**Background**
Rice farms and contract planters have a few weeks a year to plant, and too few skilled drivers. They need a ride-on rice transplanter that steers itself by satellite along the rows, while one person loads seedlings or drives when wanted. It will be sold through farm dealers, who also service it. The maker is a small farm-machinery works. It can't cut bevel gears or splines, and four fitters build every machine.

**Goals**
- Plant eight rows 300 mm apart, with hills 120 to 210 mm apart and 10 to 30 mm deep, at up to 1.6 m/s.
- Use standard seedling mats, 580 x 280 mm and about 6 kg wet, and carry at least 20.
- Hold its line within 50 mm.
- Let a driver take over the steering, speed and brake by hand.
- Stop from a button on the machine and by radio.
- Steer from lock to lock within 1.5 s.

**Constraints**
- 200 machines a year, at a works cost of at most €18,000.
- Mud 150 to 200 mm deep over a hard pan. No fixed part may reach down into the mud while the planting gear is raised. A strip 300 mm wide along the middle needs 350 mm of clearance above the pan, because mud heaps up there.
- Planting gear carried 700 mm clear of the ground when crossing banks.
- Hold still on a 15° slope, fully loaded with a 90 kg driver.
- At most 3.6 m long with the planting gear raised, and 3.2 m high for shed doors.
- Travels on a truck within the legal width of 2.5 m; parts may come off. It is winched aboard empty up a 15° ramp.
- At most 900 kg without seedlings.
- 12 V supply. Outdoor work in water, mud and sun.

# The design

**What the field asks for**

Eight rows at 300 mm make a planter 2.4 m wide. At 1.6 m/s and 120 mm spacing, each row needs 1.6 / 0.12 = 13 hills a second. With 24 mats (144 kg), a driver and an estimated 790 kg machine, the wheels carry about 1,024 kg. A 15° slope then pulls with 1,024 x 9.81 x sin 15° = 2.6 kN.

**Carry the planter or tow it**

A towed planter needs a drawbar about a metre long, so that its width clears the wheels in a turn. The train would be over 4 m long, against 3.6 m allowed. I hang the planter on two pairs of 700 mm parallel links close behind the rear axle. Raised, the machine is about 3.2 m long.

The links swing from 20° below level to 46° above, a lift of 743 mm. The lowest planting parts then stand about 820 mm up. Stopping at 30° would leave only about 665 mm.

**Axles above the mud**

A straight front axle at wheel height, 325 mm, would put the gearbox's underside near 213 mm. I raise both axle lines to 530 mm. At the front, a shaft inside each kingpin brings the drive down; at the rear, a spur pair does. The middle strip is now about 418 mm clear. The lowest fixed parts are the front knuckles, at 325 - 86 = 239 mm.

Front wheels are 650 mm across and outer rear wheels 950 mm. One straight shaft joins the axles, so the gearing must match the wheels: 76/52 equals 475/325 exactly. Inner rear wheels of 880 mm share the outer wheels' shafts and help once the outer ones have sunk 35 mm.

**Speed and pull**

An 8.3 kW petrol engine drives a hydrostatic transmission by belt, which gives stepless speed and reverse from one lever that an actuator can move. At 3,600 rpm the motor turns at 3,600 x 59/70 x 10/21 = 1,445 rpm. A reduction of 41 gives 35 rpm at the rear wheels, or 1.75 m/s before leakage and wheel slip; 1.6 m/s allows for 8% in all.

The rated 1,700 N m at the wheels is 3.6 kN of pull. At 1.6 m/s that takes 5.7 kW, so full pull and full speed while planting aren't promised together.

Shafts are 42CrMo4 hexagon bar in hexagon-bore bearings, which avoids splines. Most are 22 mm across flats. At the peak of 1,300 N m per rear wheel, that bar would see about 650 MPa in shear, so the rear wheel shafts are 38 mm and see 126 MPa. Half the loaded machine, 5 kN on an outer wheel 310 mm beyond the bearing, adds about 270 MPa in bending. The inner hub's 10 mm pin hole weakens the shaft where 1.0 kN m still acts; its fatigue life must be worked out. The rear axle's bevel pinion is the hardest-worked gear: 194 N m at 20.3 mm mean radius is 9.6 kN on teeth 14 mm wide, or about 850 MPa at the root. It is case-hardened 16MnCr5, with little in hand at this peak, so its life needs testing.

**Steering by servo and by hand**

I allow 2.6 kN of drag at each front wheel. At the 115 mm kingpin offset that is 300 N m each, or about 700 N m at the steering output. Doing this in the time allowed takes about 590 W, or 49 A at 12 V before losses, most of what the 60 A generator gives. So a 400 W servo turns the column, and a hydraulic booster adds force from the engine.

The servo's 38 N m through a 10.5:1 pinion and sector gives 400 N m. The booster must add about 30 N m at the column. Lock to lock is 72° x 10.5 / 600°/s = 1.26 s.

A knob on the dash lifts a sleeve with two 6 mm dogs out of the gear that the servo drives, which leaves the wheel to the driver. A hand lever and a pedal work the speed and brake levers by cable.

**Finding the line**

Two antennas stand 1.5 m apart on a crossbar above the seedling racks. A 10 mm error between them turns the heading by 0.4°. At 2.67 m height, 1° of roll shifts the measured position by 47 mm, nearly the whole allowance, so an attitude sensor on the frame corrects it.

**Picking and planting**

One arm on a crank would turn at 800 rpm at the closest spacing. Two arms on a rotary case halve that to 400 rpm. Four chain cases, 600 mm apart, each drive two rotary cases. A bought five-speed box sets hills 120, 139, 160, 180 or 210 mm apart.

Equal round gears keep the claws' direction. There are 40 per machine, 8,000 a year, so sintering pays. The price is a circular claw path: at 22 mm depth and 139 mm spacing the claw drags about 70 mm through the mud.

The platform slopes at 50° and shuttles 280 mm, in 20 picks of 14 mm. Each lane holds two mats, and eight shelves beside the bonnet hold one each. Slotted hangers on four floats set the depth from 9 to 34 mm, and a feeler trims the lift.

**Lifting the unit**

Planter and mats weigh about 276 kg. Through the 700 mm links that is 1.9 kN m at level. Over the travel the cylinder needs at most about 15 kN; a 56 mm bore gives 29.6 kN at 120 bar. A lock valve holds the load.

**Making 200 a year**

- The frame is sawn tube and laser-cut plate, welded in a jig. The 100 x 40 x 4 mm main rails are S355. With its links level, the loaded unit hangs about 0.9 m behind the rear axle and bends each by 1.2 kN m: 48 MPa.
- The large gear cases are sand-cast A356 with 2° draft and machined faces. Iron would weigh nearly three times as much, and pressure dies would burden 200 sets with tooling the cost aim can't bear.
- Bevel gears are stock items.
- Lanes and shelves, 1,600 of each a year, are moulded PP. Decks and most covers are 4 mm thermoformed ASA, whose tools suit 200.

**Wiring, hoses and stopping**

A 45 Ah battery and the generator feed a sealed box behind the right rack post. It holds the servo drive, satellite receiver and controller. Leads and hoses run beneath the deck, with slack at the lift pivots.

The stop button cuts the engine, steering and planting clutch; the controller then sets the brake. A radio modem carries the remote stop.

**Building and servicing**

The drive train is built on the bench and bolted beneath the painted frame. Engine, steering gear and lift links follow, then the complete planting unit on its pins. Wheels, decks, racks, control box and computer come last. Each planting arm comes off alone once its pin is driven out, but the cross shaft must be drawn before a chain case can leave. Pins and screws hold the wheels and the lift joints.

**Check against the brief**

- Rows: met. Hill spacing: met without wheel slip; 8% of slip would draw the widest step in from 210 to about 193 mm. The box needs a sixth step of 0.60 for such ground: 139 / 0.60 x 0.92 = 213 mm. The 0.66 step stays for wheels that grip. Depth: met by setting, 9 to 34 mm against 10 to 30 mm.
- Speed: not shown; 1.6 m/s needs leakage and wheel slip to stay below 8% together. Slip of 8% alone leaves nothing for leakage, so the engine's pulley must grow.
- Mats: met, 24 against 20.
- Line within 50 mm: to be tested.
- Driver's takeover: provided, not shown. Without the servo the column needs 700 / 10.5 = 67 N m; less the booster's 30 N m, that is 216 N at the rim, so the booster must add more. Button and radio stop: provided, to be tested. The radio needs its own contact in the stop circuit, not just a path through the computer.
- Lock to lock: 1.26 s at the servo's full speed, plus its run-up; to be tested with the booster.
- Mud: met, 239 mm at the lowest fixed part against 200 mm, and 418 mm in the middle against 350 mm. The floats reach down to 110 mm above the pan, so shallower mud can't be planted.
- Raised clearance: met with the unit level, about 820 mm against 700 mm. Missed at the full 8° of roll that its pivot allows, where the outer claws hang about 675 mm up. Its stops must move to 5°, at some loss in following the pan: 820 - 1,050 x sin 5° = 728 mm. They bear only 80 mm from the pivot, so 1 mm of error there moves the outer claws by 13 mm.
- Slope: not shown until the spring that is to set the brake is sized for its full torque, and the front weights to keep the front wheels down. The 120 N m brake acts through 13.4:1, giving 3.4 kN at the tyres against 2.6 kN, or 2.9 kN with 110 kg of front weights and other changes.
- Length and height: met, 3.2 m and 2.74 m against 3.6 m and 3.2 m.
- Truck width: met, 2.43 m against 2.5 m, once the guide rail's ends and their splice plates are off and the platform is centred. At work it is 2.9 m wide.
- Winching: to be tested. The two eyes are meant for the ramp's 2.3 kN, not pulling out a bogged machine, and their welds must be worked out. The transmission has no bypass, so the engine must drive the wheels along. It needs a bypass valve, and the brake a hand release that works only while held, should the rope part.
- Mass: 790 kg by estimate, and up to 900 kg with the front weights and other changes; to be weighed.
- 12 V supply: met. The servo drive's 45 A and the controller's 20 A exceed the generator's 60 A, so full steering load leans on the battery briefly.
- Water, mud and sun: sealed bearings, paint and ASA covers are provided; to be tested. The PP and HDPE parts must be UV-stabilised.
- Works cost: not costed. Parts and hours must be added up against €18,000, and against 200 machines a year from four fitters.

A weak spot stays open: the claws' circular path may leave seedlings less upright. How upright must they stand for you? If a trial falls short, the rotary cases need non-circular gears.

Two more must be mended: Unless a driver presses the pedal, the brake needs power to go on. A spring must set it and power only hold it off, so that a dead battery stops the machine; the spring's force has to be worked out. The front axle is light with the planter raised and the racks empty. Front weights must be added, sized from the axle loads for a 15° climb; 900 - 790 leaves 110 kg for them and the other changes.

The model that follows has none of these changes yet, and must not be released to you without them.

design.py (build123d, millimetres) builds the pieces and their assembly, and ends with product, the parts list, where each made piece names the folder of its shop programs. Its other words: bodies: what moves as one, the first standing still; joins: how the copies of a body hold; joints: a tree, each at 0 in the pose drawn; stops: copies that meet at the end of a range; loops: pins that close a linkage; couples: gears, screws, belts and cables; followers: pushed along until they touch; rolls: how it runs on the floor; springs: their two ends; cables: drawn only; order: each copy with the way it comes from, and how far; show: about six seconds of the product at work; along: threaded on before the wire is fixed; carries: the load of its use; yearly: how many are made in a year; spec: the ratings, loads, sizes and flows of such a product; drives: what moves each axis; tools: tool points with their payload; tolerances: datums, sizes and fits that matter, by piece. Part 1 of 6:

FILE: design.py
"""Driverless eight-row ride-on rice transplanter. x: to the driver's left, y: rearward from the front axle, z: up."""
import math
from collections import defaultdict, namedtuple
from functools import cache

from build123d import *


LEFT, RIGHT, REAR, AHEAD, UP, DOWN = (1, 0, 0), (-1, 0, 0), (0, 1, 0), (0, -1, 0), (0, 0, 1), (0, 0, -1)
SIDES = (1, -1)
ADD, CUT, KEEP = Mode.ADD, Mode.SUBTRACT, Mode.INTERSECT
COVER_WALL, MOULD_WALL, LEAD_IN, CAST_DRAFT = 4, 3, 0.6, 2


def sin(a):
    return math.sin(math.radians(a))


def cos(a):
    return math.cos(math.radians(a))


def tan(a):
    return math.tan(math.radians(a))


def polar(r, a, centre=(0, 0)):
    return centre[0] + r * cos(a), centre[1] + r * sin(a)


def bolt_circle(d, count=4, start=45, centre=(0, 0)):
    return [polar(d / 2, start + 360 * k / count, centre) for k in range(count)]


def grid(xs, ys):
    return [(x, y) for x in xs for y in ys]


def both(v):
    return v, -v


def mirrored(half):
    """A whole outline from its half at x >= 0, which runs from low y to high y."""
    return [*half, *[(-p[0], *p[1:]) for p in half[::-1] if p[0]]]


def oblong(x0, x1, y0, y1, r):
    """The corner circles of a rounded rectangle."""
    return [(x1 - r, y0 + r, r), (x1 - r, y1 - r, r), (x0 + r, y1 - r, r), (x0 + r, y0 + r, r)]


def barrel(d, z0, z1, edge=LEAD_IN):
    """An outside diameter with both edges chamfered."""
    return [(d / 2 - edge, z0), (d / 2, z0 + edge), (d / 2, z1 - edge), (d / 2 - edge, z1)]


def throat(d, z0, z1, edge=LEAD_IN):
    """A bore with both mouths chamfered."""
    return [(d / 2 + edge, z0), (d / 2, z0 + edge), (d / 2, z1 - edge), (d / 2 + edge, z1)]


# Stock along z from 0. shape: box, tube, round or hex. holes: (diameter, z, "X" or "Y", offset, depth or None for through).
Bar = namedtuple("Bar", "shape size length mitres holes", defaults=((0, 0), ()))
# Tube or rod bent through the corners of its centre line.
Bent = namedtuple("Bent", "d wall radius path")
# Sheet folded along x. path: (y, z) corners of one face; the metal lies on the path's left.
Folded = namedtuple("Folded", "t radius width path")
# A thermoformed cover, open below: corner circles at the rim, height, radius of the top edge, draft.
Tray = namedtuple("Tray", "rim high edge draft", defaults=(5,))
# A turned piece: (radius, z) corners of the outside and of the bore, both with z rising.
Turned = namedtuple("Turned", "outside inside", defaults=((),))
# Half of a cast gear case on its joint face: the room's circles and depth, bosses of one height, lugs as (circle, direction).
Half = namedtuple("Half", "room depth wall bosses high lugs lug_high screw")

STEEL, TOUGH, SHAFT, GEAR, SINTER, STAINLESS, SPRING = "mild steel S235", "structural steel S355", "alloy steel 42CrMo4", "case-hardening steel 16MnCr5", "sintered steel", "stainless steel 304", "spring steel"
BLADE = "stainless steel 420"
CAST, ALLOY, PROFILE, ALLOY_SHEET, BRONZE = "aluminium A356", "aluminium 6061-T6", "aluminium 6063-T6", "aluminium 5052-H32", "phosphor bronze"
ASA, PP, HDPE, NYLON, ACETAL, TYRE, EPDM, FR4 = "ASA", "PP", "HDPE", "PA12", "acetal (POM)", "rubber NR", "rubber EPDM", "FR4"
WHITE, DARK, BLACK, SILVER, ZINC, BRIGHT, ALUMINIUM = "#efeee6 paint", "#2a2c30 paint", "#18181a paint", "#c4c7cb paint", "zinc steel", "steel", "aluminium"
WHITE_PLASTIC, BLUE_PLASTIC, NAVY_PLASTIC, RED_PLASTIC, BLACK_PLASTIC = "#f3f2ee plastic", "#4256c4 plastic", "#1c2070 plastic", "#e0432a plastic", "black plastic"

CLEAR = {3: 3.4, 4: 4.5, 5: 5.5, 6: 6.6, 8: 9, 10: 11, 16: 17}
PITCH = {3: 0.5, 4: 0.7, 5: 0.8, 6: 1, 8: 1.25, 10: 1.5, 16: 2}
CAP_HEAD = {3: 5.5, 4: 7, 5: 8.5, 6: 10, 8: 13, 10: 16}
LOCK_NUT = {8: (13, 6.8, 9.2), 16: (24, 14.8, 19.6)}
SHOULDER = {10: (8, 13, 16, 7), 20: (16, 32, 30, 14)}  # ISO 7379: thread, its length, head diameter and height
TAPPING, TAPPING_PILOT, TAPPING_CLEAR = 4.8, 3.8, 6.5

# Axles and wheels
WHEELBASE, FRONT_TRACK, REAR_TRACK, INNER_TRACK = 1280, 1170, 1200, 730
FRONT_R, REAR_R, INNER_R = 325, 475, 440
AXLE_Z, KINGPIN_X = 530, 470
RAKE, COLUMN_FOOT, COLUMN_LENGTH = 16, (0, -300, 600), 1050

# Gearing
MODULE, PINION_TEETH, GEAR_TEETH, FINAL_TEETH = 3, 17, 52, 76
MITRE_TEETH, BEVEL_TEETH, CROWN_TEETH = 20, 15, 45
CENTRES, FINAL_CENTRES = MODULE * (PINION_TEETH + GEAR_TEETH) / 2, MODULE * (PINION_TEETH + FINAL_TEETH) / 2
PTO_RISE = 168
PTO_Z = AXLE_Z + PTO_RISE
FINAL_DIP = math.degrees(math.asin((AXLE_Z - REAR_R) / FINAL_CENTRES))
CROSS_Y = WHEELBASE - FINAL_CENTRES * cos(FINAL_DIP)
SPIGOT, FLANGE, FLANGE_CIRCLE, TUBE_BORE, CAST_FLANGE = 70, 104, 88, 46, 9.4
FLANGE_BOLTS = bolt_circle(FLANGE_CIRCLE)
WHEEL_BOSS_BOLTS = bolt_circle(112, centre=(FINAL_CENTRES, 0))

# Welded chassis
DECK_Z, REAR_DECK_Z = 840, 1100
RAIL_X, RAIL_Y, RAIL_LOW, RAIL_TOP = 280, -540, 696, 796
RAIL_IN, RAIL_OUT = RAIL_X - 20, RAIL_X + 20
CROSS_MEMBER, CLUTCH_Y = Bar("box", (40, 40, 2), 2 * RAIL_IN), 1000
SLEEVE = (14, 2.5)  # welded into a box tube wherever a bolt clamps across it
RAIL_SLEEVE, POST_SLEEVE, HAND_SLEEVE = (Bar("tube", SLEEVE, length) for length in (40, 50, 25))
FLOOR_JOIST, JOIST_Y = Bar("box", (20, 40, 2), 1320), (-88, 50, 170, 335)
HALF_JOIST = FLOOR_JOIST._replace(length=360)
HALF_JOIST_Y = {1: (-290, -190, 440, 550, 655), -1: (440, 550, 655)}  # the control box covers the right front of the deck
DECK_SCREW_X, BEARER_Y = 470, (-400, 290)
DECK_BEARER = Bar("box", (40, 40, 2), 1000, holes=[(TAPPING_PILOT, 500 + x, "Y", 0, 4) for x in both(DECK_SCREW_X)])
OUTRIGGER, OUTRIGGER_Y, OUTRIGGER_Z = Bar("box", (40, 40, 2), 685), (-150, 440, 745), 756
FRONT_OUTRIGGER = OUTRIGGER._replace(length=570)
STEP_X, STEP_Y, STEP_TAPER, STEP_SCREWS = 808, 235, 2.8, grid(both(50), both(380))
STEP_STRINGER = Bar("box", (30, 60, 2), 860, holes=[(TAPPING_PILOT, 430 + y, "Y", 0, 4) for y in both(STEP_SCREWS[0][1])])
REAR_BEAM_Y, REAR_BEAM_Z, HAND_X = 1135, 1021, 992
HAND_BOLTS = both(12)
REAR_BEAM = Bar("box", (50, 50, 3), 2020, holes=[(SLEEVE[0], 1010 + x, "X", z, None) for x, z in grid(both(HAND_X), HAND_BOLTS)])
REAR_POST = Bar("box", (36, 44, 2), REAR_BEAM_Z - 25 - RAIL_TOP)
REAR_STEP_X, REAR_STEP_Y, REAR_STEP_SCREWS, REAR_DECK_X = 837, 1085, grid(both(95), both(160)), 520
REAR_STRINGER = Bar("box", (30, 50, 2), 380, holes=[(TAPPING_PILOT, 190 + y, "Y", 0, 4) for y in both(REAR_STEP_SCREWS[0][1])])
LADDER_X = (712, 967)
LADDER_SIDE = Bent(25, 2, 50, [(0, OUTRIGGER_Y[2], OUTRIGGER_Z + 20), (0, OUTRIGGER_Y[2], 890), (0, 810, REAR_BEAM_Z), (0, REAR_BEAM_Y - 25, REAR_BEAM_Z)])
LADDER_RUNG = Bar("tube", (16, 1.5), LADDER_X[1] - LADDER_X[0] - LADDER_SIDE.d)
STIRRUP = Bent(19, 2, 40, [(0, 0, 0), (0, 0, -185), (0, OUTRIGGER_Y[2] - OUTRIGGER_Y[1], -185), (0, OUTRIGGER_Y[2] - OUTRIGGER_Y[1], 0)])
AXLE_PAD, AXLE_FOOT, AXLE_BOLTS = 48, 12, grid([0], both(44))
AXLE_POST = Bar("box", (36, 50, 3), RAIL_LOW - AXLE_Z - AXLE_PAD - AXLE_FOOT)
ENGINE_Y, ENGINE_PLATE_Z, ENGINE_FEET = 620, 724, grid(both(150), both(150))
SEAT_Y, SEAT_Z, SEAT_BOLTS = 592, 1200, grid(both(245), both(100))
SEAT_HOOP = Folded(8, 10, 40, [(s * x, z) for s in (-1, 1) for x, z in [(RAIL_OUT, 735), (RAIL_OUT, 830), (274, SEAT_Z - COVER_WALL - 8)][::-s]])
HOOP_BOLTS = grid([SEAT_Y + y for y in both(SEAT_BOLTS[0][1])], (752, 780))
FRAME_RAIL = Bar("box", (40, RAIL_TOP - RAIL_LOW, 4), 1740, holes=[(SLEEVE[0], y - RAIL_Y, "X", (RAIL_LOW + RAIL_TOP) / 2 - z, None) for y, z in HOOP_BOLTS])
BATTERY_Y, BATTERY_Z, BATTERY_BOLTS = -480, 640, grid([0], both(112))
BATTERY_TRAY = Folded(6, 8, 116, [(-RAIL_IN, 760), (-RAIL_IN, BATTERY_Z - 6), (RAIL_IN, BATTERY_Z - 6), (RAIL_IN, 760)])
TANK_Y, TANK_Z, TANK_BOLTS = -325, 1065, grid(both(80), both(50))
TANK_BRACKET = Folded(5, 6, 200, [(-412, DECK_Z - COVER_WALL), (-412, TANK_Z - 5), (-255, TANK_Z - 5)])
BONNET_Z, BONNET_BOLTS = 930, grid(both(205), BEARER_Y[:1])
BONNET_POST = Turned(barrel(18, 0, BONNET_Z - DECK_Z))
SENSOR_BOLTS = grid(both(38), [0])

# Rack posts and front guard
POST_X, POST_Y, POST_LOW, POST_TOP = 700, -380, 636, 1170
RACK_BEAM = Bar("box", (50, RAIL_LOW - POST_LOW, 4), 2 * POST_X - 50)
BOX_BOLT_Z = (915, 1040)
RACK_POST = Bar("box", (50, 50, 3), POST_TOP - POST_LOW, holes=[(SLEEVE[0], z - POST_LOW, "Y", 0, None) for z in BOX_BOLT_Z])
BRACE_LEG = 95
POST_BRACE = Bar("box", (25, 25, 2), BRACE_LEG / cos(45), (45, -45))
RACK_BOLTS = [(0, -45), (0, 45)]
LATCH_HOUSING = Folded(2, 4, 90, [(25, 4), (25, 75), (-25, 75), (-25, 4)][::-1])
GUARD_X, GUARD_Y, GUARD_Z = 525, POST_Y - 31, (608, 730)
GUARD_TUBE = Bent(38, 2, 80, [(-GUARD_X, 0, 0), (-GUARD_X, -135, 0), (0, -320, 0, 600), (GUARD_X, -135, 0), (GUARD_X, 0, 0)])
HOOP_FROM_MIDDLE, HOOP_HIGH = 230, GUARD_Z[1] - GUARD_Z[0] - GUARD_TUBE.d - 9.1
GUARD_HOOP = Bent(14, 0, 21, [(-120, 0, HOOP_HIGH), (-96, 0, 0), (96, 0, 0), (120, 0, HOOP_HIGH)])
MARKER_SOCKET = Turned(barrel(18, 0, 45), throat(8.2, 0, 45))
CENTRE_MARKER = Bent(8, 0, 150, [(0, 0, 0), (0, 0, 70, 40), (0, -35, 190), (0, 240, 745)])
MARKER_TIP, MARKER_GRIP = Bar("round", (20,), 180), 30

# Lift linkage
PIVOT_Y, LOWER_Z, UPPER_Z, LINK_LENGTH, LIFT_UP, LIFT_DOWN = 1170, 690, 940, 700, 46, -20
TOWER_X, LINK_X, CYLINDER_FOOT, LUG_REACH = 120, 100, (1180, 810), 35
CYLINDER_BEAM = Bar("box", (60, 60, 5), 2 * TOWER_X)
TOWER_STUB = CYLINDER_BEAM._replace(length=RAIL_IN - TOWER_X - 10)

# Brackets of the drives
STEER_CENTRES, STEER_BOSS = 138, 36
CLUTCH_BOLTS = grid(both(66), [0])
HST_PIN, BRAKE_PIN, PIN_BOSS, PIN_EYE = (-176, 385, 657), (-254, 443.5, PTO_Z - 130), 12, 10
HST_BRACKET = Folded(6, 8, 50, [(-RAIL_IN, 780), (-RAIL_IN, HST_PIN[2]), (HST_PIN[0] + 22, HST_PIN[2])])
CONTROL_PIVOT, PEDAL_STOP, CABLE_STOP = (-170, 746), (22.15, 7.3), (-35, -45)
VALVE_AT, VALVE_BOLTS = (-RAIL_IN + 10, 890, 800), grid(both(30), [25])

# Transmission. Shafts are drawn hexagon bar (h11) in sealed hexagon-bore bearings, named by their width across flats.
# The cases are packed with fluid grease and closed with liquid gasket, and screws without a lock nut get thread lock
BEARINGS = {17: (47, 14), 22: (52, 15), 38: (85, 19), 6806: (42, 7), 6913: (90, 13)}  # outside diameter, width
ROUND_BORE = {6806: 30, 6913: 65}
SEATS = {size: round(d - 0.02, 2) for size, (d, _) in BEARINGS.items()}  # N7
SEAT_R = SEATS[22] / 2
HEX_PLAY, BACKLASH, GEAR_FACE, GEAR_HUB = 0.1, 0.2, 22, 36
MITRE_BACK, MITRE_NOSE, BEVEL_BACK, BEVEL_NOSE, CROWN_BACK = 50, 20, 85, 48, 55.8  # from the apex
COUNTER, PTO_SHAFT = (CENTRES, 0), (CENTRES, PTO_RISE)
INPUT = (CENTRES + math.sqrt(CENTRES ** 2 - PTO_RISE ** 2 / 4), PTO_RISE / 2)
PUMP, HST_BOLTS = (255, 60), [(INPUT[0] - 4, INPUT[1] + y) for y in both(48)]
GEARBOX_SIDE, GEARBOX_SPLIT, GEARBOX_FLOOR, GEARBOX_BACK = 118, 52, 91, CENTRES + MITRE_BACK + 60
GEARBOX_ROOM = [(0, 0, 92), (*COUNTER, 92), (*INPUT, 38), (*PTO_SHAFT, 92)]
GEARBOX_LUGS = [(0, 150), (0, 215), (1, 290), (3, 55), (3, 148), (0, 255), (3, 125)]
GEARBOX_CASE = Half([(x, -y, r) for x, y, r in GEARBOX_ROOM[::-1]], GEARBOX_SPLIT + GEARBOX_FLOOR, 6, [[(0, 0, 62)], [(CENTRES, 0, 39)], [(CENTRES, -PTO_RISE, 62)]],
                    GEARBOX_SPLIT + GEARBOX_SIDE, [(3 - k, -a) for k, a in GEARBOX_LUGS], 18, 8)
GEARBOX_COVER = Half(GEARBOX_ROOM, GEARBOX_FLOOR - GEARBOX_SPLIT, 6, [[(0, 0, 58)], [(*COUNTER, 36)], [(*PTO_SHAFT, 36)], [(*INPUT, 40)], [(*HST_BOLTS[0], 14), (*HST_BOLTS[1], 14)]],
                     GEARBOX_SIDE - GEARBOX_SPLIT, GEARBOX_LUGS, 14, 8)
REAR_SIDE, REAR_SPLIT, REAR_FRONT = 84, 56, BEVEL_BACK + 10
REAR_LUGS = [(0, a) for a in (0, 115, 245, 300, 25, 220)]
REAR_CASE = Half([(0, 0, 77)], REAR_SPLIT + 58, 6, [[(0, 0, 61)]], REAR_SPLIT + REAR_SIDE, [(k, -a) for k, a in REAR_LUGS], 18, 8)
REAR_COVER = Half([(0, 0, 77)], 4, 6, [[(0, 0, 57)]], REAR_SIDE - REAR_SPLIT, REAR_LUGS, 14, 8)
FINAL_HALF = Half([(0, 0, 53), (FINAL_CENTRES, 0, 123)], 25, 6, [[(0, 0, 57)], [(FINAL_CENTRES, 0, 69)]], 50, [(0, 125), (1, 100), (1, 25), (0, -125), (1, -100), (1, -25), (1, 60), (1, -60)], 14, 8)
FINAL_X = RAIL_OUT - FINAL_HALF.high
CARRIER = Turned([(SPIGOT / 2 - 1, 0), (SPIGOT / 2 - 0.02, 1), (SPIGOT / 2 - 0.02, 60), *barrel(FLANGE, 60, 70), (SPIGOT / 2 - 0.02, 70), (SPIGOT / 2 - 0.02, 79), (SPIGOT / 2 - 1, 80)],
                 [*throat(SEATS[22], 0, 80)[:2], (SEAT_R, 15), (22, 15), (22, 65), (SEAT_R, 65), *throat(SEATS[22], 0, 80)[2:]])
HEAD_FACE, HEAD_RISE, HEAD_BOLTS = 60, AXLE_Z - FRONT_R, bolt_circle(84)
FRONT_TUBE, REAR_TUBE = KINGPIN_X - HEAD_FACE - GEARBOX_SIDE, FINAL_X - FINAL_HALF.high - REAR_SIDE
KINGPIN_CAP = Turned([(SPIGOT / 2 - 1, MITRE_BACK + 1), (SPIGOT / 2 - 0.02, MITRE_BACK + 2), (SPIGOT / 2 - 0.02, HEAD_FACE), *barrel(98, HEAD_FACE, 68), (34, 68), (32, 76)],
                     [(22, MITRE_BACK + 1), (22, 54), (SEAT_R, 54), *throat(SEATS[22], 54, 76)[2:]])
SWIVEL_LOW, SWIVEL_TOP = 92, 130  # above the wheel's axis
SWIVEL_SPACER = Turned(barrel(89.8, 0, SWIVEL_TOP - SWIVEL_LOW - 26), throat(82, 0, SWIVEL_TOP - SWIVEL_LOW - 26))
KNUCKLE_FACE, KNUCKLE_BACK, KNUCKLE_BOLTS, ARM_BOLTS = 72, -78, bolt_circle(156), [polar(60, a) for a in (35, -35, 110, -110)]
KNUCKLE_COVER = Turned([(33, 56), (34, 57), (34, 66), (70, 66), (70.95, 67), (70.95, KNUCKLE_FACE), *barrel(172, KNUCKLE_FACE, 80)], [(22, 56), (22, 65), (SEAT_R, 65), *throat(SEATS[22], 65, 80)[2:]])
WHEEL_OFFSET = FRONT_TRACK / 2 - KINGPIN_X
END_PLAY = 0.2
GEARBOX_SHAFT, BRAKE_SHAFT = Bar("hex", (22,), 221), Bar("hex", (22,), 260)
HALF_SHAFT = Bar("hex", (22,), KINGPIN_X - MITRE_NOSE - 10)
KINGPIN_SHAFT = Bar("hex", (22,), HEAD_RISE + 69 + END_PLAY - BEVEL_NOSE)
PROPELLER_SHAFT = Bar("hex", (22,), round(CROSS_Y - BEVEL_NOSE - CENTRES - MITRE_NOSE))
PLANTING_SHAFT = Bar("hex", (22,), 830)
REAR_HALF_SHAFT = Bar("hex", (22,), RAIL_OUT - 15)
MITRE_SPACER, GEAR_SPACER, CROWN_SPACER = (Bar("tube", (32, 3), length) for length in (5, 8, 23))
WHEEL_SPACER = Bar("tube", (54, 5), 25 - END_PLAY)

# Wheels
FRONT_RIM_R, FRONT_RIM, FRONT_LUGS, TYRE_SKIN = 260, (50, 30, 2), 18, 19
REAR_RIM, TREAD_BLOCKS, PADDLES = (28, 2), 30, 10
HUB_PIN = {"front": 24, "rear": 29}
FRONT_HUB = Turned([(17.5, -34.8), (17.5, -28), *barrel(50, -28, 34)], throat(22, -34.8, 34))
REAR_HUB = Turned(barrel(66, -40, 40), throat(38, -40, 40))
FRONT_WHEEL_SHAFT = Bar("hex", (22,), 220, holes=[(8, WHEEL_OFFSET + HUB_PIN["front"] - KNUCKLE_BACK - 7, "Y", 0, None)])
REAR_WHEEL_SHAFT = Bar("hex", (38,), 445, holes=[(10, track / 2 + HUB_PIN["rear"] - FINAL_X + FINAL_HALF.high, "Y", 0, None) for track in (INNER_TRACK, REAR_TRACK)])
FRONT_SPOKE = Bar("tube", (25, 2.5), FRONT_RIM_R - FRONT_RIM[1] / 2 - 25.4)
REAR_SPOKE, INNER_SPOKE = (Bar("tube", (25, 2.5), r - 40 - REAR_RIM[0] / 2 - 33.3) for r in (REAR_R, INNER_R))

# Steering gear
STEER_MODULE, STEER_TEETH, SECTOR_TEETH, STEER_SHIFT, STEER_LOCK = 2, 12, 126, 0.4, 36
STEER_HALF = Half([(0, 0, 53), (45, -75, 22), (105, -110, 27), (STEER_CENTRES, 0, 53), (105, 110, 27), (45, 75, 22)], 14, 5, [[(0, 0, 56)], [(STEER_CENTRES, 0, 56)]], STEER_BOSS,
                  [(5, 135), (4, 50), (1, -135), (2, -50), (4, 100), (2, -100)], 14, 8)
STEER_PINION = Turned([(14.8, -11), (14.8, 11), (9.98, 11), (9.98, 39.4), (9.4, 40)])
STEER_SHAFT, SECTOR_SPACER = Bar("hex", (22,), 89), Bar("tube", (32, 3), 12.9)
STEER_RATIO, WHEEL_TURNED = SECTOR_TEETH / STEER_TEETH, 120
STEERED = -WHEEL_TURNED / STEER_RATIO
SECTOR_FLANK = 37.5 + math.degrees(math.acos(29 / 150))  # the normal of the sector's edge
STEER_STOPS = [polar(104, s * (SECTOR_FLANK + STEER_LOCK + 90), polar(-36.05, s * (SECTOR_FLANK + STEER_LOCK), (STEER_CENTRES, 0))) for s in SIDES]
PITMAN_Z, PITMAN_BALLS, ARM_BALL, BALL_HIGH, BALL_NECK = -53, grid([-135], both(20)), (40, 110), 22, 13
SERVO_X, SERVO_TEETH, CLUTCH_Z = -90, 45, 300
CLUTCH_OUTLINE = [(SERVO_X, 0, 64), (0, 0, 64)]
CLUTCH_SCREWS = [(x, y) for x, y in (polar(57, a, (SERVO_X * (abs(a) > 90), 0)) for a in (50, 130, -130, -50))]
SERVO_BOLTS, BOOSTER_BOLTS, TUBE_BOLTS = bolt_circle(70, centre=(SERVO_X, 0)), bolt_circle(64), bolt_circle(56, 3, 0)
FORK_PIVOT, CLUTCH_TOP = (-46, 341.45), 380
DOG_SLEEVE = Turned([(24, 321.2), (24, 327), (15, 327), (15, 349), (24, 349), (24, 354)], throat(17, 321.2, 354))
DOGS = grid(both(18.5), [0])
FORK_SHAFT, WIRE_EYE, FORK_SWING = Bent(8, 0, 12, [(0, 52, 0), (0, -82, 0), (102, -82, 0)]), (95, -82), 6
COLUMN_SHAFT_Z = 386
COLUMN_SHAFT = Bar("round", (25,), COLUMN_LENGTH - 48 - COLUMN_SHAFT_Z)
COLUMN_TUBE = Bar("tube", (34, 2.5), COLUMN_LENGTH - 94 - CLUTCH_TOP - 6)
COLUMN_BUSH = Turned([(14, -25), (14.55, -24), (14.55, 0), (17, 0), (17, 3)], throat(25.2, -25, 3))

# Engine, belt and actuators
CRANK, BELT_X, ENGINE_PULLEY, HST_PULLEY = (ENGINE_Y - 10, 885), 232, 59, 70
MOUNT_HIGH, LEVER, LEVER_T, HST_STROKE, BRAKE_STROKE, ACTUATOR_SPAN = 25, 130, 12, 80, 40, 340
OUTLET, OUTLET_BOLTS = (150, 52, 285), grid([0], both(26))  # of the silencer, from the middle of the engine's feet
TAIL_PIPE = Bent(28, 1.5, 56, [(0, 0, 0), (0, 180, 0), (0, 180, -370), (0, 260, -430)])
ENGINE = "petrol engine 8.3 kW 3600 rpm with starter, silencer and 14 V 60 A generator"
HST = "hydrostatic transmission, 250 bar: 10 cc piston pump and 21 cc hydraulic motor, with sump, lift pump, filter and speed encoder"
SERVO = "AC servo motor 400 W 3000 rpm with encoder and planetary reducer 30:1"
SPEED_ACTUATOR = "ball-screw linear actuator 12 V 4 A, 750 N, stroke 80, with potentiometer; 150 N drives it back when it is off"
BRAKE_ACTUATOR = "self-locking push-only linear actuator 12 V 4 A, 750 N, stroke 40, with potentiometer"
HAND_LEVER, PEDAL, LEVER_LEAN, CABLE_EYE = 640, 270, 18, 55
BRAKE_CAM_X = BRAKE_PIN[0] + PIN_BOSS + 2 * PIN_EYE + LEVER_T
HST_TRUNNION = (HST_PIN[0] + ACTUATOR_SPAN, HST_PIN[1] - LEVER, HST_PIN[2] - PIN_BOSS)

# Lift links, hitch and cardan shaft
LINK_BUSH = Turned(barrel(30, -19.8, 19.8), throat(20.25, -19.8, 19.8))
LIFT_LINK = Bar("box", (30, 50, 3), LINK_LENGTH + 50, holes=[(30, 25 + z, "X", 0, None) for z in (0, LINK_LENGTH)])
LIFT_PIN = Bar("round", (20,), 2 * TOWER_X + 21)
LINK_TIE, ROD_EYE = Bar("box", (40, 60, 5), 2 * LINK_X - 30), 430
HITCH_Y, HITCH_Z = polar(LINK_LENGTH, LIFT_UP, (PIVOT_Y, LOWER_Z))
HITCH_X, HITCH_TIE = 70, Bar("box", (40, 40, 3), 140)
EYE_AT = {a: polar(LUG_REACH + LINK_TIE.size[0] / 2, a - 90, polar(ROD_EYE, a, (PIVOT_Y, UPPER_Z))) for a in (LIFT_UP, LIFT_DOWN)}
CYLINDER_SPAN = {a: math.dist(CYLINDER_FOOT, eye) for a, eye in EYE_AT.items()}

# Planting unit, raised
ROWS, ROW_PITCH, ROLL = 8, 300, 8
ROTOR_AXIS, CASE_RISE, CHAIN_CENTRES = (2335, 1005), 14, 335.5
CROSS_AXIS = polar(-CHAIN_CENTRES, CASE_RISE, ROTOR_AXIS)
CASE_X = [ROW_PITCH * (2 * k + 1 - ROWS // 2) for k in range(ROWS // 2)]
CARDAN = (1120, PTO_Z), (1650, CROSS_AXIS[1])
CARDAN_SPAN = math.dist(*CARDAN)
BEAM_Y, BEAM, MITRE_BOLTS = 1880, 70, grid(both(48), both(20))
PLANTER_BEAM = Bar("box", (BEAM, BEAM, 4), 2120, holes=[(50, 1060, "X", 0, None), *[(SLEEVE[0], 1060 + x, "X", z, None) for x, z in MITRE_BOLTS]])
BEAM_SLEEVE = Bar("tube", SLEEVE, BEAM)
ROLL_Y = (1745, BEAM_Y - BEAM / 2 - 0.3)
TRUNNION = Turned(barrel(49.95, 0, 188), [(15, 0), (15, 188)])
ROLL_HOUSING = Turned(barrel(70, 4, ROLL_Y[1] - ROLL_Y[0] - 4), throat(58, 4, ROLL_Y[1] - ROLL_Y[0] - 4))
ROLL_BUSH = Turned([(28.4, -30), (29.025, -29), (29.025, 0), (34, 0), (34, 4)], throat(50.05, -30, 4))
ROLL_COLLAR = Turned(barrel(70, 0, 16), throat(50.05, 0, 16))
CHAIN_PITCH, SPROCKETS = 9.525, (12, 15)
CHAIN_HALF = Half([(0, 0, 33), (CHAIN_CENTRES / 2, -5, 33), (CHAIN_CENTRES, 0, 33), (CHAIN_CENTRES / 2, 5, 33)], 13, 5, [[(0, 0, 39)], [(CHAIN_CENTRES, 0, 39)]], 32,
                  [(0, 152), (3, 90), (2, 65), (0, -152), (1, -90), (2, -65), (2, 20), (2, -20)], 11, 6)
CASE_BOLTS = bolt_circle(62)
SPACING_BOX, SPACING_X, SELECTOR = "right-angle five-speed gearbox 1.16, 1, 0.87, 0.77, 0.66 with detented selector and hollow hexagon output", (-130, 70), (-60, 4)
CROSS_SHAFT, ROTOR_SHAFT, INPUT_STUB = Bar("hex", (17,), 2 * CASE_X[-1] + 66), Bar("hex", (17,), 247), CROSS_AXIS[0] - CARDAN[1][0] - 38

# Rotary cases and planting arms; z runs outward from the middle of the chain case
ROTOR_MODULE, ROTOR_TEETH = 2, 26
IDLER, PLANET = ROTOR_MODULE * ROTOR_TEETH, 2 * ROTOR_MODULE * ROTOR_TEETH
ARM_DIP, ROTOR_SPLIT, CAM_THROW, CAM_R, CLAW_TIP = 29, 100, 6, 17, 168
SUN_SET, SUN_HOLE = ARM_DIP - CASE_RISE - 360 / ROTOR_TEETH, 8  # turning a sun sleeve in its wide holes sets the claws to take 8 to 19 mm of mat
ROTOR_ROOM = [(-PLANET, 0, 29.5), (PLANET, 0, 29.5)]
ROTOR_BOLTS = grid(both(IDLER), both(38))
SUN_SLEEVE = Turned([*barrel(78, 32, 38), (17, 38), (17, 84), (15, 84), (15, 95), (13.98, 95), (13.98, 104.4), (13.4, 105)], [(10.5, 32), (10.5, 105)])
SUN_FLAT, PLANET_FLAT = 12.8, 5.5
PLANET_SHAFT = Turned(barrel(14, 0, 76))
ARM_NOSE, ARM_PIN, CLAW_SEAT, CLAW_BOLTS = 92, 14.5, 12, grid((75, 86), [0])
ARM_SEAL, ROD_SEAL, ROD_SUNK, TAPPET_PIN = (50, 58, 4), (8, 12, 3), 0.5, 4.5
PUSH_ROD, TAPPET, SPRING_FOOT, SPRING_SEAT = Bar("round", (8,), 139, holes=[(3, TAPPET_PIN - ROD_SUNK, "X", 0, None)]), Turned(barrel(15, 0, 8, 0.4), throat(8.05, 0, 8, 0.4)), CAM_R + 8, 68

# Floats, from the face that their hangers slide on, and the feeler that trims the lift to the mud
DEPTH, DEPTH_RANGE, FLOAT_HIGH, FLOAT_KNEE, FLOAT_NOSE = 22, [-13, 12], 20, -98, 20
FLOAT_TOP = ROTOR_AXIS[1] - PLANET - CLAW_TIP * sin(ARM_DIP) + CLAW_SEAT * cos(ARM_DIP) + DEPTH + FLOAT_HIGH
FLOAT = mirrored([(70, -180, 50), (148, -125, 30), (148, 155, 50), (40, 255, 60), (40, 515, 25)])
FLOAT_Y, FLOAT_SCREWS, HANGER_BOLTS, HANGER_BOLT_Z = BEAM_Y - BEAM / 2 - 10, grid(both(45), (-36, -72)), grid(both(40), [0]), CROSS_AXIS[1] + 6
FLOAT_HANGER, FLOAT_SLEEVE = Folded(8, 12, 120, [(-84, 0), (0, 0), (0, 88)]), Bar("tube", (12, 1.5), FLOAT_HIGH)
DEPTH_SENSOR, FEELER_PIVOT, FEELER_OUT, FEELER_BOLTS = "rotary angle sensor 12 V, CAN, IP69K, with stops", (-138, 1790, 935), 34, grid(both(28), [0])
FEELER_ROD = Bent(6, 0, 25, [(0, 0, 14), (0, 0, -54), (0, 150, -102)])

# Seedling platform: y runs up the slope from the guide rail and z stands on it
PLATFORM_AT, SLOPE, SHUTTLE, SHUTTLE_NOW, SCREW_LEAD = (0, 2133, 1010), 50, 280, 90, 28  # 20 picks a stroke, each as wide as the claw
PLATFORM_WIDE, LANE_Y, EXTENSION_LONG = ROWS * ROW_PITCH, (27, 1000), 315
RAIL_YS, SLIDE_Y, ROLLER_YS, ROLLER_Z, BELT_XS, BELT_WIDE = (57, 480, 975), 870, (125, 400), -26, both(66), 96
LANE_SCREWS = [(0, RAIL_YS[0]), *grid(both(110), RAIL_YS[2:])]
LANE_X = [ROW_PITCH * (k + 0.5) - PLATFORM_WIDE / 2 for k in range(ROWS)]
FEED_X, STRUT_X, NUT_X, FEED_LEVER_X = 150, 570, 360, -600
NUT_BOLTS, SCREW_END = grid(both(20), [0]), FEED_X - CHAIN_HALF.high - END_PLAY
SLIDER_XS, SLIDER_LONG, SLIDER_SCREWS, SADDLE_BOLTS = (*both(350), *both(1000)), 220, grid(both(80), [73]), grid((190, 335), [-40])
SLIDER_SECTION = [(29, -2), (29, -23), (82, -23), (82, -20), (32, -20), (32, -2)]
LOWER_RAIL, MIDDLE_RAIL, TOP_RAIL = (Bar("box", (50, 20, 2), PLATFORM_WIDE, holes=holes) for holes in (
    [(TAPPING_PILOT, PLATFORM_WIDE / 2 + x, "Y", 0, 4) for x in LANE_X] + [(TAPPING_PILOT, PLATFORM_WIDE / 2 + x + dx, "Y", RAIL_YS[0] - y, None) for x, (dx, y) in grid(SLIDER_XS, SLIDER_SCREWS)],
    [],
    [(TAPPING_PILOT, PLATFORM_WIDE / 2 + x + dx, "Y", 0, 4) for x in LANE_X for dx, _ in LANE_SCREWS[1:]]))
SLIDE_SECTION = mirrored([(22, -3), (22, -21), (12, -21), (12, -24), (25, -24), (25, 0)])
GUIDE_LOW, GUIDE_LEDGE = -32, -23
GUIDE_SECTION = [(-3, 0), (23, 0), (23, GUIDE_LOW), (64, GUIDE_LOW), (64, GUIDE_LEDGE), (29, GUIDE_LEDGE), (29, -1), (26, -1), (26, 3), (0, 3), (0, 30), (-3, 30)]
GUIDE_LONG, GUIDE_XS, GUIDE_BOLT_Y, PICK_SLOT = 2400, (*both(380), *both(980)), 46, (28, 22)
GUIDE_END, END_BOLTS, SPLICE_BOLTS = 250, both(85), (-225, -145)  # the ends come off for transport; their bolts from an end's middle
END_X = (GUIDE_LONG + GUIDE_END) / 2
SHOE_Z, SHOE_LONG, SHOE_BOLTS = -32, 180, grid(both(28), [0])
FEED_LEVER, LEVER_PIN = Bent(10, 0, 15, [(0, -29, 0), (0, -62, 0), (-ROW_PITCH / 2, -62, 0), (-ROW_PITCH / 2, -5, -143)]), (-36, 0)  # 14 mm of belt a push, at any take
FEED_ROLLER = Bar("tube", (50, 2), PLATFORM_WIDE - 8)
ROLLER_PLUG = Turned([(22.3, -25), (22.9, -24), (22.9, 0), (25, 0), (25, 2), (10, 2), (10, 3.7)])
STAY_YS, STAY_Z = (170, 540), 62
STAY_BAR, STAY_WIRE = Bar("hex", (14,), PLATFORM_WIDE), Bent(6, 0, 20, [(0, 70, 0), (0, 590, 0), (0, 660, 35)])
LINE_MARKER = Bent(16, 1.5, 50, [(0, 0, 0), (0, 0, 60), (0, -463, 835)])


def on_slope(y, z):
    """(y, z) in the machine of a point of the platform."""
    return PLATFORM_AT[1] - y * cos(SLOPE) + z * sin(SLOPE), PLATFORM_AT[2] + y * sin(SLOPE) + z * cos(SLOPE)


BEAM_TOP = CROSS_AXIS[1] + BEAM / 2
STRUT_ENDS = (BEAM_Y, BEAM_TOP), on_slope(SLIDE_Y, SHOE_Z - 5)
STRUT_RISE = math.degrees(math.atan2(STRUT_ENDS[1][1] - BEAM_TOP, BEAM_Y - STRUT_ENDS[1][0]))
PLATFORM_STRUT = Bar("box", (40, 30, 3), math.dist(*STRUT_ENDS) - 95, (90 - STRUT_RISE, 0))
GUIDE_BRACKET = Folded(8, 12, 60, [(BEAM_Y - 25, BEAM_TOP), (BEAM_Y + 45, BEAM_TOP), on_slope(82, GUIDE_LOW - 8), on_slope(24, GUIDE_LOW - 8)])
SCREW_AXIS, SPRING_AXIS = polar(CHAIN_CENTRES, 180 - SLOPE, CROSS_AXIS), (1690, 1290)
SPRING_X = (HITCH_X + 10 + 24, STRUT_X - 21 - 24)

# Decks and covers
SKIRT, DECK_END, PLINTH_HIGH = 62, 720, 36
DECK = Tray(mirrored([(0, -385, 300), (250, -545, 100), (480, -440, 60), (625, -220, 60), (625, 760, 60)]), SKIRT, 18)
BONNET_ROWS = [  # z, nose y, nose radius, shoulder half width and y, rear half width and y
    (BONNET_Z, -660, 190, 265, -380, 200, -100), (1040, -632, 185, 262, -350, 205, -70), (1150, -578, 180, 252, -300, 208, -25),
    (1270, -495, 170, 232, -230, 204, 32), (1400, -392, 155, 198, -150, 180, 75)]
SHOULDER_R, TAIL_R = 130, 70


def bonnet_circles(row):
    _, nose, r, wide, shoulder, narrow, tail = row
    return mirrored([(0, nose + r, r), (wide - SHOULDER_R, shoulder, SHOULDER_R), (narrow - TAIL_R, tail - TAIL_R, TAIL_R)])


def grown(circles, by):
    return [(x, y, r + by) for x, y, r in circles]


PLINTH = Tray(grown(bonnet_circles(BONNET_ROWS[0]), 1), PLINTH_HIGH, 8)
BONNET_BASE = Tray(grown(bonnet_circles(BONNET_ROWS[0]), 9), BONNET_Z - DECK_Z - PLINTH_HIGH + 6, 8)
BONNET_OPENING = mirrored([(78, -435, 100), (133, -170, 45)])
DASH_AT, DASH_SLOPE = (0, -180, 1346), 10
DASH = Tray(mirrored([(0, -68, 140), (72, -5, 120), (112, 140, 68)]), 78, 24, 28)
DASH_OPENING = [(x, round(DASH_AT[1] + y * cos(DASH_SLOPE)), r - 16) for x, y, r in DASH.rim]
DASH_FLANGE, DASH_SCREWS = 17, [(201, -5), (-201, -5), (90, 217), (-90, 217)]
DASH_CONTROLS, KNOB_STROKE, FILLER = grid((-88, 88), [15]), 10, (0, -100)  # key, clutch knob and fuel cap
LAMP_Z, LAMP_Y, LAMP_LEAN, LAMP_SCREWS = (985, 1140), -590, 36, grid(both(70), [80])
ENGINE_COVER = Tray(oblong(-335, 335, -262, 368, 85), SEAT_Z - DECK_Z, 30)
SIDE_STEP = Tray(mirrored([(73 + y * tan(STEP_TAPER), y, 45) for y in (-438, 438)]), SKIRT, 12)
REAR_STEP = Tray(oblong(-138, 138, -250, 260, 35), 50, 12)
REAR_DECK = Folded(COVER_WALL, 34, 1380, [(DECK_END + 6, DECK_Z - 10), (855, REAR_DECK_Z - COVER_WALL), (1330, REAR_DECK_Z - COVER_WALL), (1335, REAR_DECK_Z - 56)])
LOUVRE_X, MAT_T = (420, 475, 530, 585), 4
COLUMN_TUBE_D, COLUMN_COVER_Z = 34, 850
COLUMN_SCREW_Z = 78

# Hand rails
HAND_Y, HAND_TOP = REAR_BEAM_Y + 37.5, 1747
HAND_POST = Bar("box", (25, 25, 2), HAND_TOP - REAR_BEAM_Z, holes=[(SLEEVE[0], 25 + z, "Y", 0, None) for z in HAND_BOLTS])
HAND_BAR = Bar("box", (25, 25, 1.5), 2 * HAND_X + 25)
LOOP_Y, GRAB_Z = 860, 1390
HAND_LOOP = Bent(25, 2, 50, [(0, LOOP_Y, REAR_BEAM_Z + 12.5), (0, LOOP_Y, 1465), (0, HAND_Y - 12.5, 1465)])
GRAB_RAIL = Bent(25, 2, 50, [(0, 0, GRAB_Z), (165, 0, GRAB_Z), (165, 0, REAR_DECK_Z + 0.5)])
TOE_RAIL = Bar("tube", (16, 1.5), HAND_Y - LOOP_Y - 25)

# Spare racks, crossbar and antennas
RACK_X, RACK_Y, UPRIGHT_SPAN, RACK_FOOT_Z, RACK_TOP = 628, -225, 265, POST_TOP + 10, 2225
SHELF_X, SHELF_Z, SHELF_PITCH, SHELF_RISE, SHELVES = 668, 1268, 302, 5, 4
SHELF_WIDE, SHELF_LONG, SHELF_SCREWS = 318, 660, grid([160], both(UPRIGHT_SPAN / 2))
RACK_UPRIGHT = Bar("box", (25, 25, 2), RACK_TOP - RACK_FOOT_Z - 10)
RACK_HEAD = Bar("box", (32, 25, 2), UPRIGHT_SPAN + 25)
ARM_ROOT = (SHELF_X + 10 * sin(SHELF_RISE) - RACK_X - 12.5) / cos(SHELF_RISE)
SHELF_ARM = Bar("box", (20, 20, 2), 300, (SHELF_RISE, 0), [(TAPPING_PILOT, ARM_ROOT + SHELF_SCREWS[0][0], "X", 0, 4)])
SLEEVE_X, SLEEVE_Y, SLEEVE_Z, CROSSBAR_Z = 724, -445, 2440, 2640
CROSSBAR_SLEEVE = Bar("tube", (34, 4), 100, holes=[(CLEAR[8], 72, "X", 0, None)])
CRANK_REACH = math.hypot(SLEEVE_X - RACK_X, SLEEVE_Y - RACK_Y)
RACK_CRANK = Bent(25, 2, 100, [(0, 0, RACK_TOP + 25), (0, 0, SLEEVE_Z + 28), (CRANK_REACH - 17, 0, SLEEVE_Z + 28)])
CROSSBAR = Bent(25, 2, 90, [(-SLEEVE_X, 0, SLEEVE_Z + 45), (-SLEEVE_X, 0, CROSSBAR_Z), (SLEEVE_X, 0, CROSSBAR_Z), (SLEEVE_X, 0, SLEEVE_Z + 45)])
STUD, STUD_PITCH, ANTENNA_Z = 15.875, 25.4 / 11, 2668  # 5/8-11 UNC survey thread
ANTENNA_MAST = Turned([(14, -123), (15, -122), (15, 0), (6.2, 0), (6.2, 5), (STUD / 2, 5), (STUD / 2, 18), (STUD / 2 - 2, 20)])
MAST_X = SLEEVE_X + CROSSBAR.d / 2 + 15
SEEDLINGS = (280, 580, 165)

# Electrics
BOX_AT, BOX_SIZE, BOX_BOLTS = (-535, -150, 1005), (360, 260, 190), grid(both(148), both(102))
LID_BOLTS, GLANDS, STOP_SPOT = grid(both(168), both(118)), [(x, 45) for x in (-135, -95, 5, 50, 100)], (-120, 140)
BOX_BRACKET = Folded(6, 8, 230, [(POST_X + 20, POST_Y + 25), (-BOX_AT[0] - 6, POST_Y + 25), (-BOX_AT[0] - 6, BOX_AT[1] + 160)][::-1])
BOARD_AT, BOARD_SIZE, BOARD_HOLES = (-80, 45), (150, 90), grid(both(70), both(40))
SOCKETS = {"Supply": (55, 35), "Stop button": (68, -12), "Lift": (-68, -8), "Angle": (-68, 5), "Speed encoder": (-68, 20),
           **{name: (15 * k - 42, 39) for k, name in enumerate(("Attitude sensor", "RTK receiver", "Computer", "Servo drive"))},
           **{name: (x, -37.5) for name, x in (("Speed", -50), ("Brake", -25), ("Valve", 0), ("Lamp", 21), ("Engine", 33), ("Contactor", 45), ("Clutch", 57))}}
DRIVE_AT, RECEIVER_AT, UNIT_BOLTS = (75, 5), (-65, -55), grid(both(56), [0])
GLAND_X, GLAND_Y, COMPUTER_LEAD = BOX_AT[0] - GLANDS[0][1], [BOX_AT[1] - x for x, _ in GLANDS], (570, 15)
DRIVE_SIDE, LOOM_HEAD, UNDER_DECK, LOOM_X, LOOM_Z = BOX_AT[1] - DRIVE_AT[0] + 48, 1003, 812, -225, 776
TERMINAL_AT, TERMINAL_BOLTS = (505, -60, RACK_FOOT_Z), grid(both(50), both(20))


# ---------------------------------------------------------------- features
def rounded(corners, radii, closed):
    """Lines and arcs through corner points."""
    points, edges, ends = [Vector(c) for c in corners], [], []
    for k, (p, r) in enumerate(zip(points, radii)):
        if not r or not closed and k in (0, len(points) - 1):
            ends.append((p, None, p))
            continue
        a, b = (points[k - 1] - p).normalized(), (points[(k + 1) % len(points)] - p).normalized()
        half = a.get_angle(b) / 2
        ends.append((p + a * (r / tan(half)), p + (a + b).normalized() * (r / sin(half) - r), p + b * (r / tan(half))))
    for k, (first, middle, last) in enumerate(ends):
        if middle is not None:
            edges.append(Edge.make_three_point_arc(first, middle, last))
        ahead = ends[(k + 1) % len(ends)][0]
        if (closed or k < len(ends) - 1) and (ahead - last).length > 1e-6:
            edges.append(Edge.make_line(last, ahead))
    return edges


def outline(corners, r=0):
    """A sketch through (x, y) or (x, y, radius) corners."""
    return Face(Wire(rounded([c[:2] for c in corners], [c[2] if len(c) > 2 else r for c in corners], True)))


def wrap(circles, grow=0):
    """The sketch that a band drawn round (x, y, r) circles encloses; they are listed counter-clockwise."""
    circles = [(x, y, r + grow) for x, y, r in circles]
    if len(circles) == 1:
        return Face(Wire.make_circle(circles[0][2], Plane(circles[0][:2])))
    pairs, edges = list(zip(circles, circles[1:] + circles[:1])), []
    ways = [math.degrees(math.atan2(b[1] - a[1], b[0] - a[0]) - math.acos((a[2] - b[2]) / math.dist(a[:2], b[:2]))) for a, b in pairs]
    for k, (a, b) in enumerate(pairs):
        middle = ways[k - 1] + (ways[k] - ways[k - 1]) % 360 / 2
        edges.append(Edge.make_three_point_arc(*[polar(a[2], w, a) for w in (ways[k - 1], middle, ways[k])]))
        edges.append(Edge.make_line(polar(a[2], ways[k], a), polar(b[2], ways[k], b)))
    return Face(Wire(edges))


def hexagon(across):
    return outline(bolt_circle(across / cos(30), 6, 0))


def slab(sketch, z0, z1, on=Plane.XY, mode=ADD):
    extrude(on.offset(z0) * sketch, z1 - z0, dir=on.z_dir, mode=mode)


def block(x0, x1, y0, y1, z0, z1, r=0, on=Plane.XY, mode=ADD):
    slab(outline([(x0, y0), (x1, y0), (x1, y1), (x0, y1)], r), z0, z1, on, mode)


def turn(profile, spots=((0, 0),), on=Plane.XY, mode=ADD):
    """Revolves (radius, z) corners about each spot."""
    solid = Solid.revolve(Plane.XZ * outline(profile), 360, Axis.Z)
    add([on.location * Pos(x, y) * solid for x, y in spots], mode=mode)


def rod(d, z0, z1, spots=((0, 0),), on=Plane.XY, mode=ADD):
    turn([(0, z0), (d / 2, z0), (d / 2, z1), (0, z1)], spots, on, mode)


def bore(d, z0, z1, spots=((0, 0),), on=Plane.XY):
    rod(d, z0, z1, spots, on, CUT)


def seat(d, mouth, floor, spots=((0, 0),), on=Plane.XY):
    """A bore with a lead-in at its mouth."""
    turn([(0, mouth), (d / 2 + LEAD_IN, mouth), (d / 2, mouth + math.copysign(LEAD_IN, floor - mouth)), (d / 2, floor), (0, floor)], spots, on, CUT)


def tapped(d, mouth, floor, spots=((0, 0),), on=Plane.XY):
    """A blind thread, drilled two pitches deeper."""
    core, end = (d - PITCH[d]) / 2, floor + math.copysign(2 * PITCH[d], floor - mouth)
    turn([(0, mouth), (d / 2, mouth), (d / 2, floor), (core, floor), (core, end), (0, end)], spots, on, CUT)


def drafted(circles, z0, z1, draft=CAST_DRAFT, grow=0, on=Plane.XY, mode=ADD):
    """A wrap that has its size at z = 0 and narrows away from there."""
    loft([on.offset(z) * wrap(circles, grow - math.copysign(1, z1) * z * tan(draft)) for z in (z0, z1)], ruled=True, mode=mode)


def plate(sketch, t, *holes):
    """holes: (diameter, spots), or the sketch of a cut-out."""
    with BuildPart() as part:
        slab(sketch, 0, t)
        for hole in holes:
            if isinstance(hole, Face):
                slab(hole, 0, t, mode=CUT)
            else:
                bore(hole[0], 0, t, hole[1])
    return part.part


def sawn(bar):
    with BuildPart() as part:
        w, over = bar.size[0], 2 * bar.size[0]
        with BuildSketch(Plane.XY.offset(-over)):
            if bar.shape == "box":
                h, wall = bar.size[1:]
                RectangleRounded(w, h, wall)
                Rectangle(w - 2 * wall, h - 2 * wall, mode=CUT)
            elif bar.shape == "hex":
                RegularPolygon(w / 2, 6, major_radius=False)
            else:
                Circle(w / 2)
                if bar.shape == "tube":
                    Circle(w / 2 - bar.size[1], mode=CUT)
        extrude(amount=bar.length + 2 * over)
        first, last = (w * tan(m) for m in bar.mitres)
        slab(outline([(-w, -first), (w, first), (w, bar.length + last), (-w, bar.length - last)]), -100, 100, Plane.XZ, KEEP)
        for d, z, axis, offset, depth in bar.holes:
            skin = bar.size[axis == "Y" and bar.shape == "box"] / 2
            bore(d, skin + 5, skin - (depth or 200), [(offset, z)], Plane.YZ if axis == "X" else Plane.XZ)
    return part.part


def centre_line(tube):
    return rounded([p[:3] for p in tube.path], [p[3] if len(p) > 3 else tube.radius for p in tube.path], False)


def bent(tube):
    line = centre_line(tube)
    with BuildPart() as part:
        with BuildSketch(Plane(line[0] @ 0, z_dir=line[0] % 0)):
            Circle(tube.d / 2)
            if tube.wall:
                Circle(tube.d / 2 - tube.wall, mode=CUT)
        sweep(path=Wire(line))
    return part.part


def fold_angles(sheet):
    ways = [math.degrees(math.atan2(b[1] - a[1], b[0] - a[0])) for a, b in zip(sheet.path, sheet.path[1:])]
    return ways, [(b - a + 180) % 360 - 180 for a, b in zip(ways, ways[1:])]


def fold(sheet):
    ways, turns = fold_angles(sheet)
    near, far = [], []
    for point, way, angle in zip(sheet.path, [ways[0], *ways], [0, *turns, 0]):
        near.append((*point, (sheet.radius + sheet.t * (angle > 0)) * bool(angle)))
        far.append((*polar(sheet.t / cos(angle / 2), way + angle / 2 + 90, point), (sheet.radius + sheet.t * (angle < 0)) * bool(angle)))
    slab(outline(near + far[::-1]), -sheet.width / 2, sheet.width / 2, Plane.YZ)


def turned(shape):
    inside = shape.inside or [(0, shape.outside[0][1]), (0, shape.outside[-1][1])]
    turn([*shape.outside, *inside[::-1]])


def lathe_piece(shape):
    with BuildPart() as part:
        turned(shape)
    return part.part


def tray_body(tray, inset=0, below=0):
    with BuildPart() as part:
        drafted(tray.rim, -below, tray.high - inset, tray.draft, -inset / cos(tray.draft))
        fillet(part.faces().sort_by(Axis.Z)[-1].edges(), tray.edge - inset)
    return part.part


def shell_of(tray):
    add(tray_body(tray))
    add(tray_body(tray, COVER_WALL, 1), mode=CUT)


def pillow(x0, x1, y0, y1, z0, z1, r, on=Plane.XY, mode=ADD):
    """A block with all edges rounded."""
    box = Solid.make_box(x1 - x0, y1 - y0, z1 - z0, Plane((x0, y0, z0)))
    add(on.location * box.fillet(r, box.edges()), mode=mode)


def teeth(module, count, shift=0):
    """The sketch of an involute gear, with a tooth on +x."""
    pitch = module * count / 2
    base, root, tip = pitch * cos(20), pitch + module * (shift - 1.25), pitch + module * (shift + 1)
    start, edges = max(base, root), []

    def half(r):
        a = math.acos(base / r)
        return math.degrees((module * (math.pi / 2 + 2 * shift * tan(20)) - BACKLASH) / 2 / pitch + tan(20) - math.radians(20) - math.tan(a) + a)

    for middle in (360 * k / count for k in range(count)):
        for s in SIDES:
            edges.append(Edge.make_three_point_arc(*[polar(r, middle + s * half(r)) for r in (start, (start + tip) / 2, tip)]))
            if start > root:
                edges.append(Edge.make_line(polar(root, middle + s * half(start)), polar(start, middle + s * half(start))))
        edges.append(Edge.make_line(polar(tip, middle - half(tip)), polar(tip, middle + half(tip))))
        edges.append(Edge.make_line(polar(root, middle + half(start)), polar(root, middle + 360 / count - half(start))))
    return Face(Wire(edges))


def spur_blank(count, across):
    hub, tip = across / 2 + 10, MODULE * (count + 2) / 2
    return Turned([(tip, 0), (tip, GEAR_FACE), (hub, GEAR_FACE), *barrel(2 * hub, 0, GEAR_HUB)[2:]], throat(across, 0, GEAR_HUB))


def spur_gear(count, across):
    with BuildPart() as part:
        slab(teeth(MODULE, count), 0, GEAR_FACE)
        turned(Turned(spur_blank(count, across).outside[2:]))
        slab(hexagon(across + HEX_PLAY), 0, GEAR_HUB, mode=CUT)
        turn([(0, 0), *throat(across, 0, GEAR_HUB), (0, GEAR_HUB)], mode=CUT)
        bore(6, 0, 40, [(0, (GEAR_FACE + GEAR_HUB) / 2)], Plane.XZ)
    return part.part


def bevel_gear(count, mate, nose, back):
    """A stock straight bevel gear with its apex at the origin and a tooth on +x."""
    cone, length = math.degrees(math.atan2(count, mate)), MODULE * math.hypot(count, mate) / 2
    inner = 1 - 14 / length

    def spot(high, side=0, f=1):
        return Vector(length * sin(cone) + high * cos(cone), side, length * cos(cone) - high * sin(cone)) * f

    flank = [(-1.5, 0.8), (0, 0.68), (0.95, 0.24)]
    section = [(h * MODULE, w * MODULE) for h, w in flank] + [(h * MODULE, -w * MODULE) for h, w in flank[::-1]]
    tooth = Solid.make_loft([Wire.make_polygon([spot(h, w, f) for h, w in section]) for f in (inner + 0.01, 0.99)], True)
    heel, toe = spot(-1.3 * MODULE), spot(-1.3 * MODULE, f=inner)
    with BuildPart() as part:
        turn([(0, nose), (min(toe.X - 0.5, 14.5), nose), (toe.X, toe.Z), (heel.X, heel.Z), (heel.X, heel.Z + 8), (18, heel.Z + 8), (18, back), (0, back)])
        add([Rot(Z=360 * k / count) * tooth for k in range(count)])
        slab(hexagon(22), 0, back, mode=CUT)
        bore(6, 0, 20, [(0, back - 5)], Plane.XZ)
    return part.part


def tapped_bar(bar, d, *ends):
    """A bar with a thread in its start (0), its end (1) or both."""
    with BuildPart() as part:
        add(sawn(bar))
        for end in ends:
            tapped(d, end * bar.length, end * bar.length + 2 * d * (-1) ** end)
    return part.part

def bearing_ring(size, outer):
    d, wide = BEARINGS[size]
    race = (d + ROUND_BORE.get(size, size / cos(30))) / 2 - 2
    track = [(race / 2 + 0.04 * outer + r, wide * f) for r, f in ((0, 0), (0, 0.35), (1.2, 0.4), (1.2, 0.6), (0, 0.65), (0, 1))]
    with BuildPart() as part:
        if outer:
            turned(Turned(barrel(d, 0, wide), track))
        else:
            turned(Turned(track, throat(ROUND_BORE.get(size, size - 0.4), 0, wide)))
            if size not in ROUND_BORE:
                slab(hexagon(size), 0, wide, mode=CUT)
    return part.part


def lug_spots(half):
    return [polar(half.room[k][2] + half.wall + CAP_HEAD[half.screw] / 2 + 1, a, half.room[k]) for k, a in half.lugs]


def half_skin(half, stock=0):
    """The casting's outside; stock is added where it is machined."""
    with BuildPart() as part:
        drafted(half.room, -stock, half.depth + half.wall, grow=half.wall)
        for boss in half.bosses:
            drafted(boss, -stock, half.high + stock)
        for (k, a), spot in zip(half.lugs, lug_spots(half)):
            drafted([(*spot, half.screw + 2), (*polar(-14, a, spot), half.screw + 4)], -stock, half.lug_high)
    return part.part


def half_room(half, beyond=0):
    with BuildPart() as part:
        drafted(half.room, -beyond, half.depth)
    return part.part


def half_case(half, skin=None, tapped_lugs=()):
    """The last two lugs take dowels."""
    add(skin or half_skin(half))
    add(half_room(half), mode=CUT)
    spots = lug_spots(half)
    for k, spot in enumerate(spots[:-2]):
        bore(half.screw if k in tapped_lugs else CLEAR[half.screw], 0, half.lug_high, [spot])
    bore(5, 0, half.lug_high, spots[-2:])


def bearing_seat(half, spot, size, sunk=0):
    d, wide = BEARINGS[size]
    seat(SEATS[size], half.high, half.high - wide - sunk, [spot])
    bore(d - 8, half.depth, half.high, [spot])


def spigot_seat(half, clocked=0):
    seat(SPIGOT, half.high, half.depth)
    tapped(8, half.high, half.high - 17.5, bolt_circle(FLANGE_CIRCLE, start=45 + clocked))


def bush(d, length, wire):
    return lathe_piece(Turned([(d / 2, 0), (d / 2, length)], [(d / 2 - wire, 0), (d / 2 - wire, length)]))


# ---------------------------------------------------------------- standard parts
def make_cap_screw(d, length):
    with BuildPart() as part:
        turn([(0, -length), (d / 2, -length), (d / 2, 0), (CAP_HEAD[d] / 2, 0), (CAP_HEAD[d] / 2, d), (0, d)])
        slab(hexagon(0.8 * d), 0.45 * d, d, mode=CUT)
    return part.part


def make_set_screw(d, length):
    with BuildPart() as part:
        rod(d, -length, 0)
        slab(hexagon(d / 2), -d / 2, 0, mode=CUT)
    return part.part


def make_tapping_screw(d, length):
    return lathe_piece(Turned([(0.5, -length), (d / 2, 0.8 * d - length), (d / 2, 0), (0.95 * d, 0), (0.95 * d, 2.3), (3, 4)]))


def make_dowel(d, length):
    return lathe_piece(Turned(barrel(d, 0, length)))


def make_spring_pin(d, length):
    return lathe_piece(Turned(barrel(d, -length / 2, length / 2), [(0.3 * d, -length / 2), (0.3 * d, length / 2)]))


def make_lock_nut(d):
    across, thread, high = LOCK_NUT[d]
    with BuildPart() as part:
        slab(hexagon(across), 0, thread)
        rod(0.88 * across, thread, high)
        bore(d, 0, high)
    return part.part


def make_shoulder_screw(d, length):
    """The origin is the face of the shoulder that bears on the work."""
    thread, long, head, high = SHOULDER[d]
    with BuildPart() as part:
        turned(Turned([(thread / 2, -long), (thread / 2, 0), (d / 2 - 0.02, 0), (d / 2 - 0.02, length + 0.15), (head / 2, length + 0.15), (head / 2, length + high)]))
        slab(hexagon(d / 2), length + high / 2, length + high, mode=CUT)
    return part.part


# ---------------------------------------------------------------- chassis
def make_frame_rail():
    return sawn(FRAME_RAIL)


def make_cross_member():
    return sawn(CROSS_MEMBER)


def make_deck_bearer():
    return sawn(DECK_BEARER)


def make_floor_joist():
    return sawn(FLOOR_JOIST)


def make_half_joist():
    return sawn(HALF_JOIST)


def make_rail_sleeve():
    return sawn(RAIL_SLEEVE)


def make_post_sleeve():
    return sawn(POST_SLEEVE)


def make_outrigger():
    return sawn(OUTRIGGER)


def make_front_outrigger():
    return sawn(FRONT_OUTRIGGER)
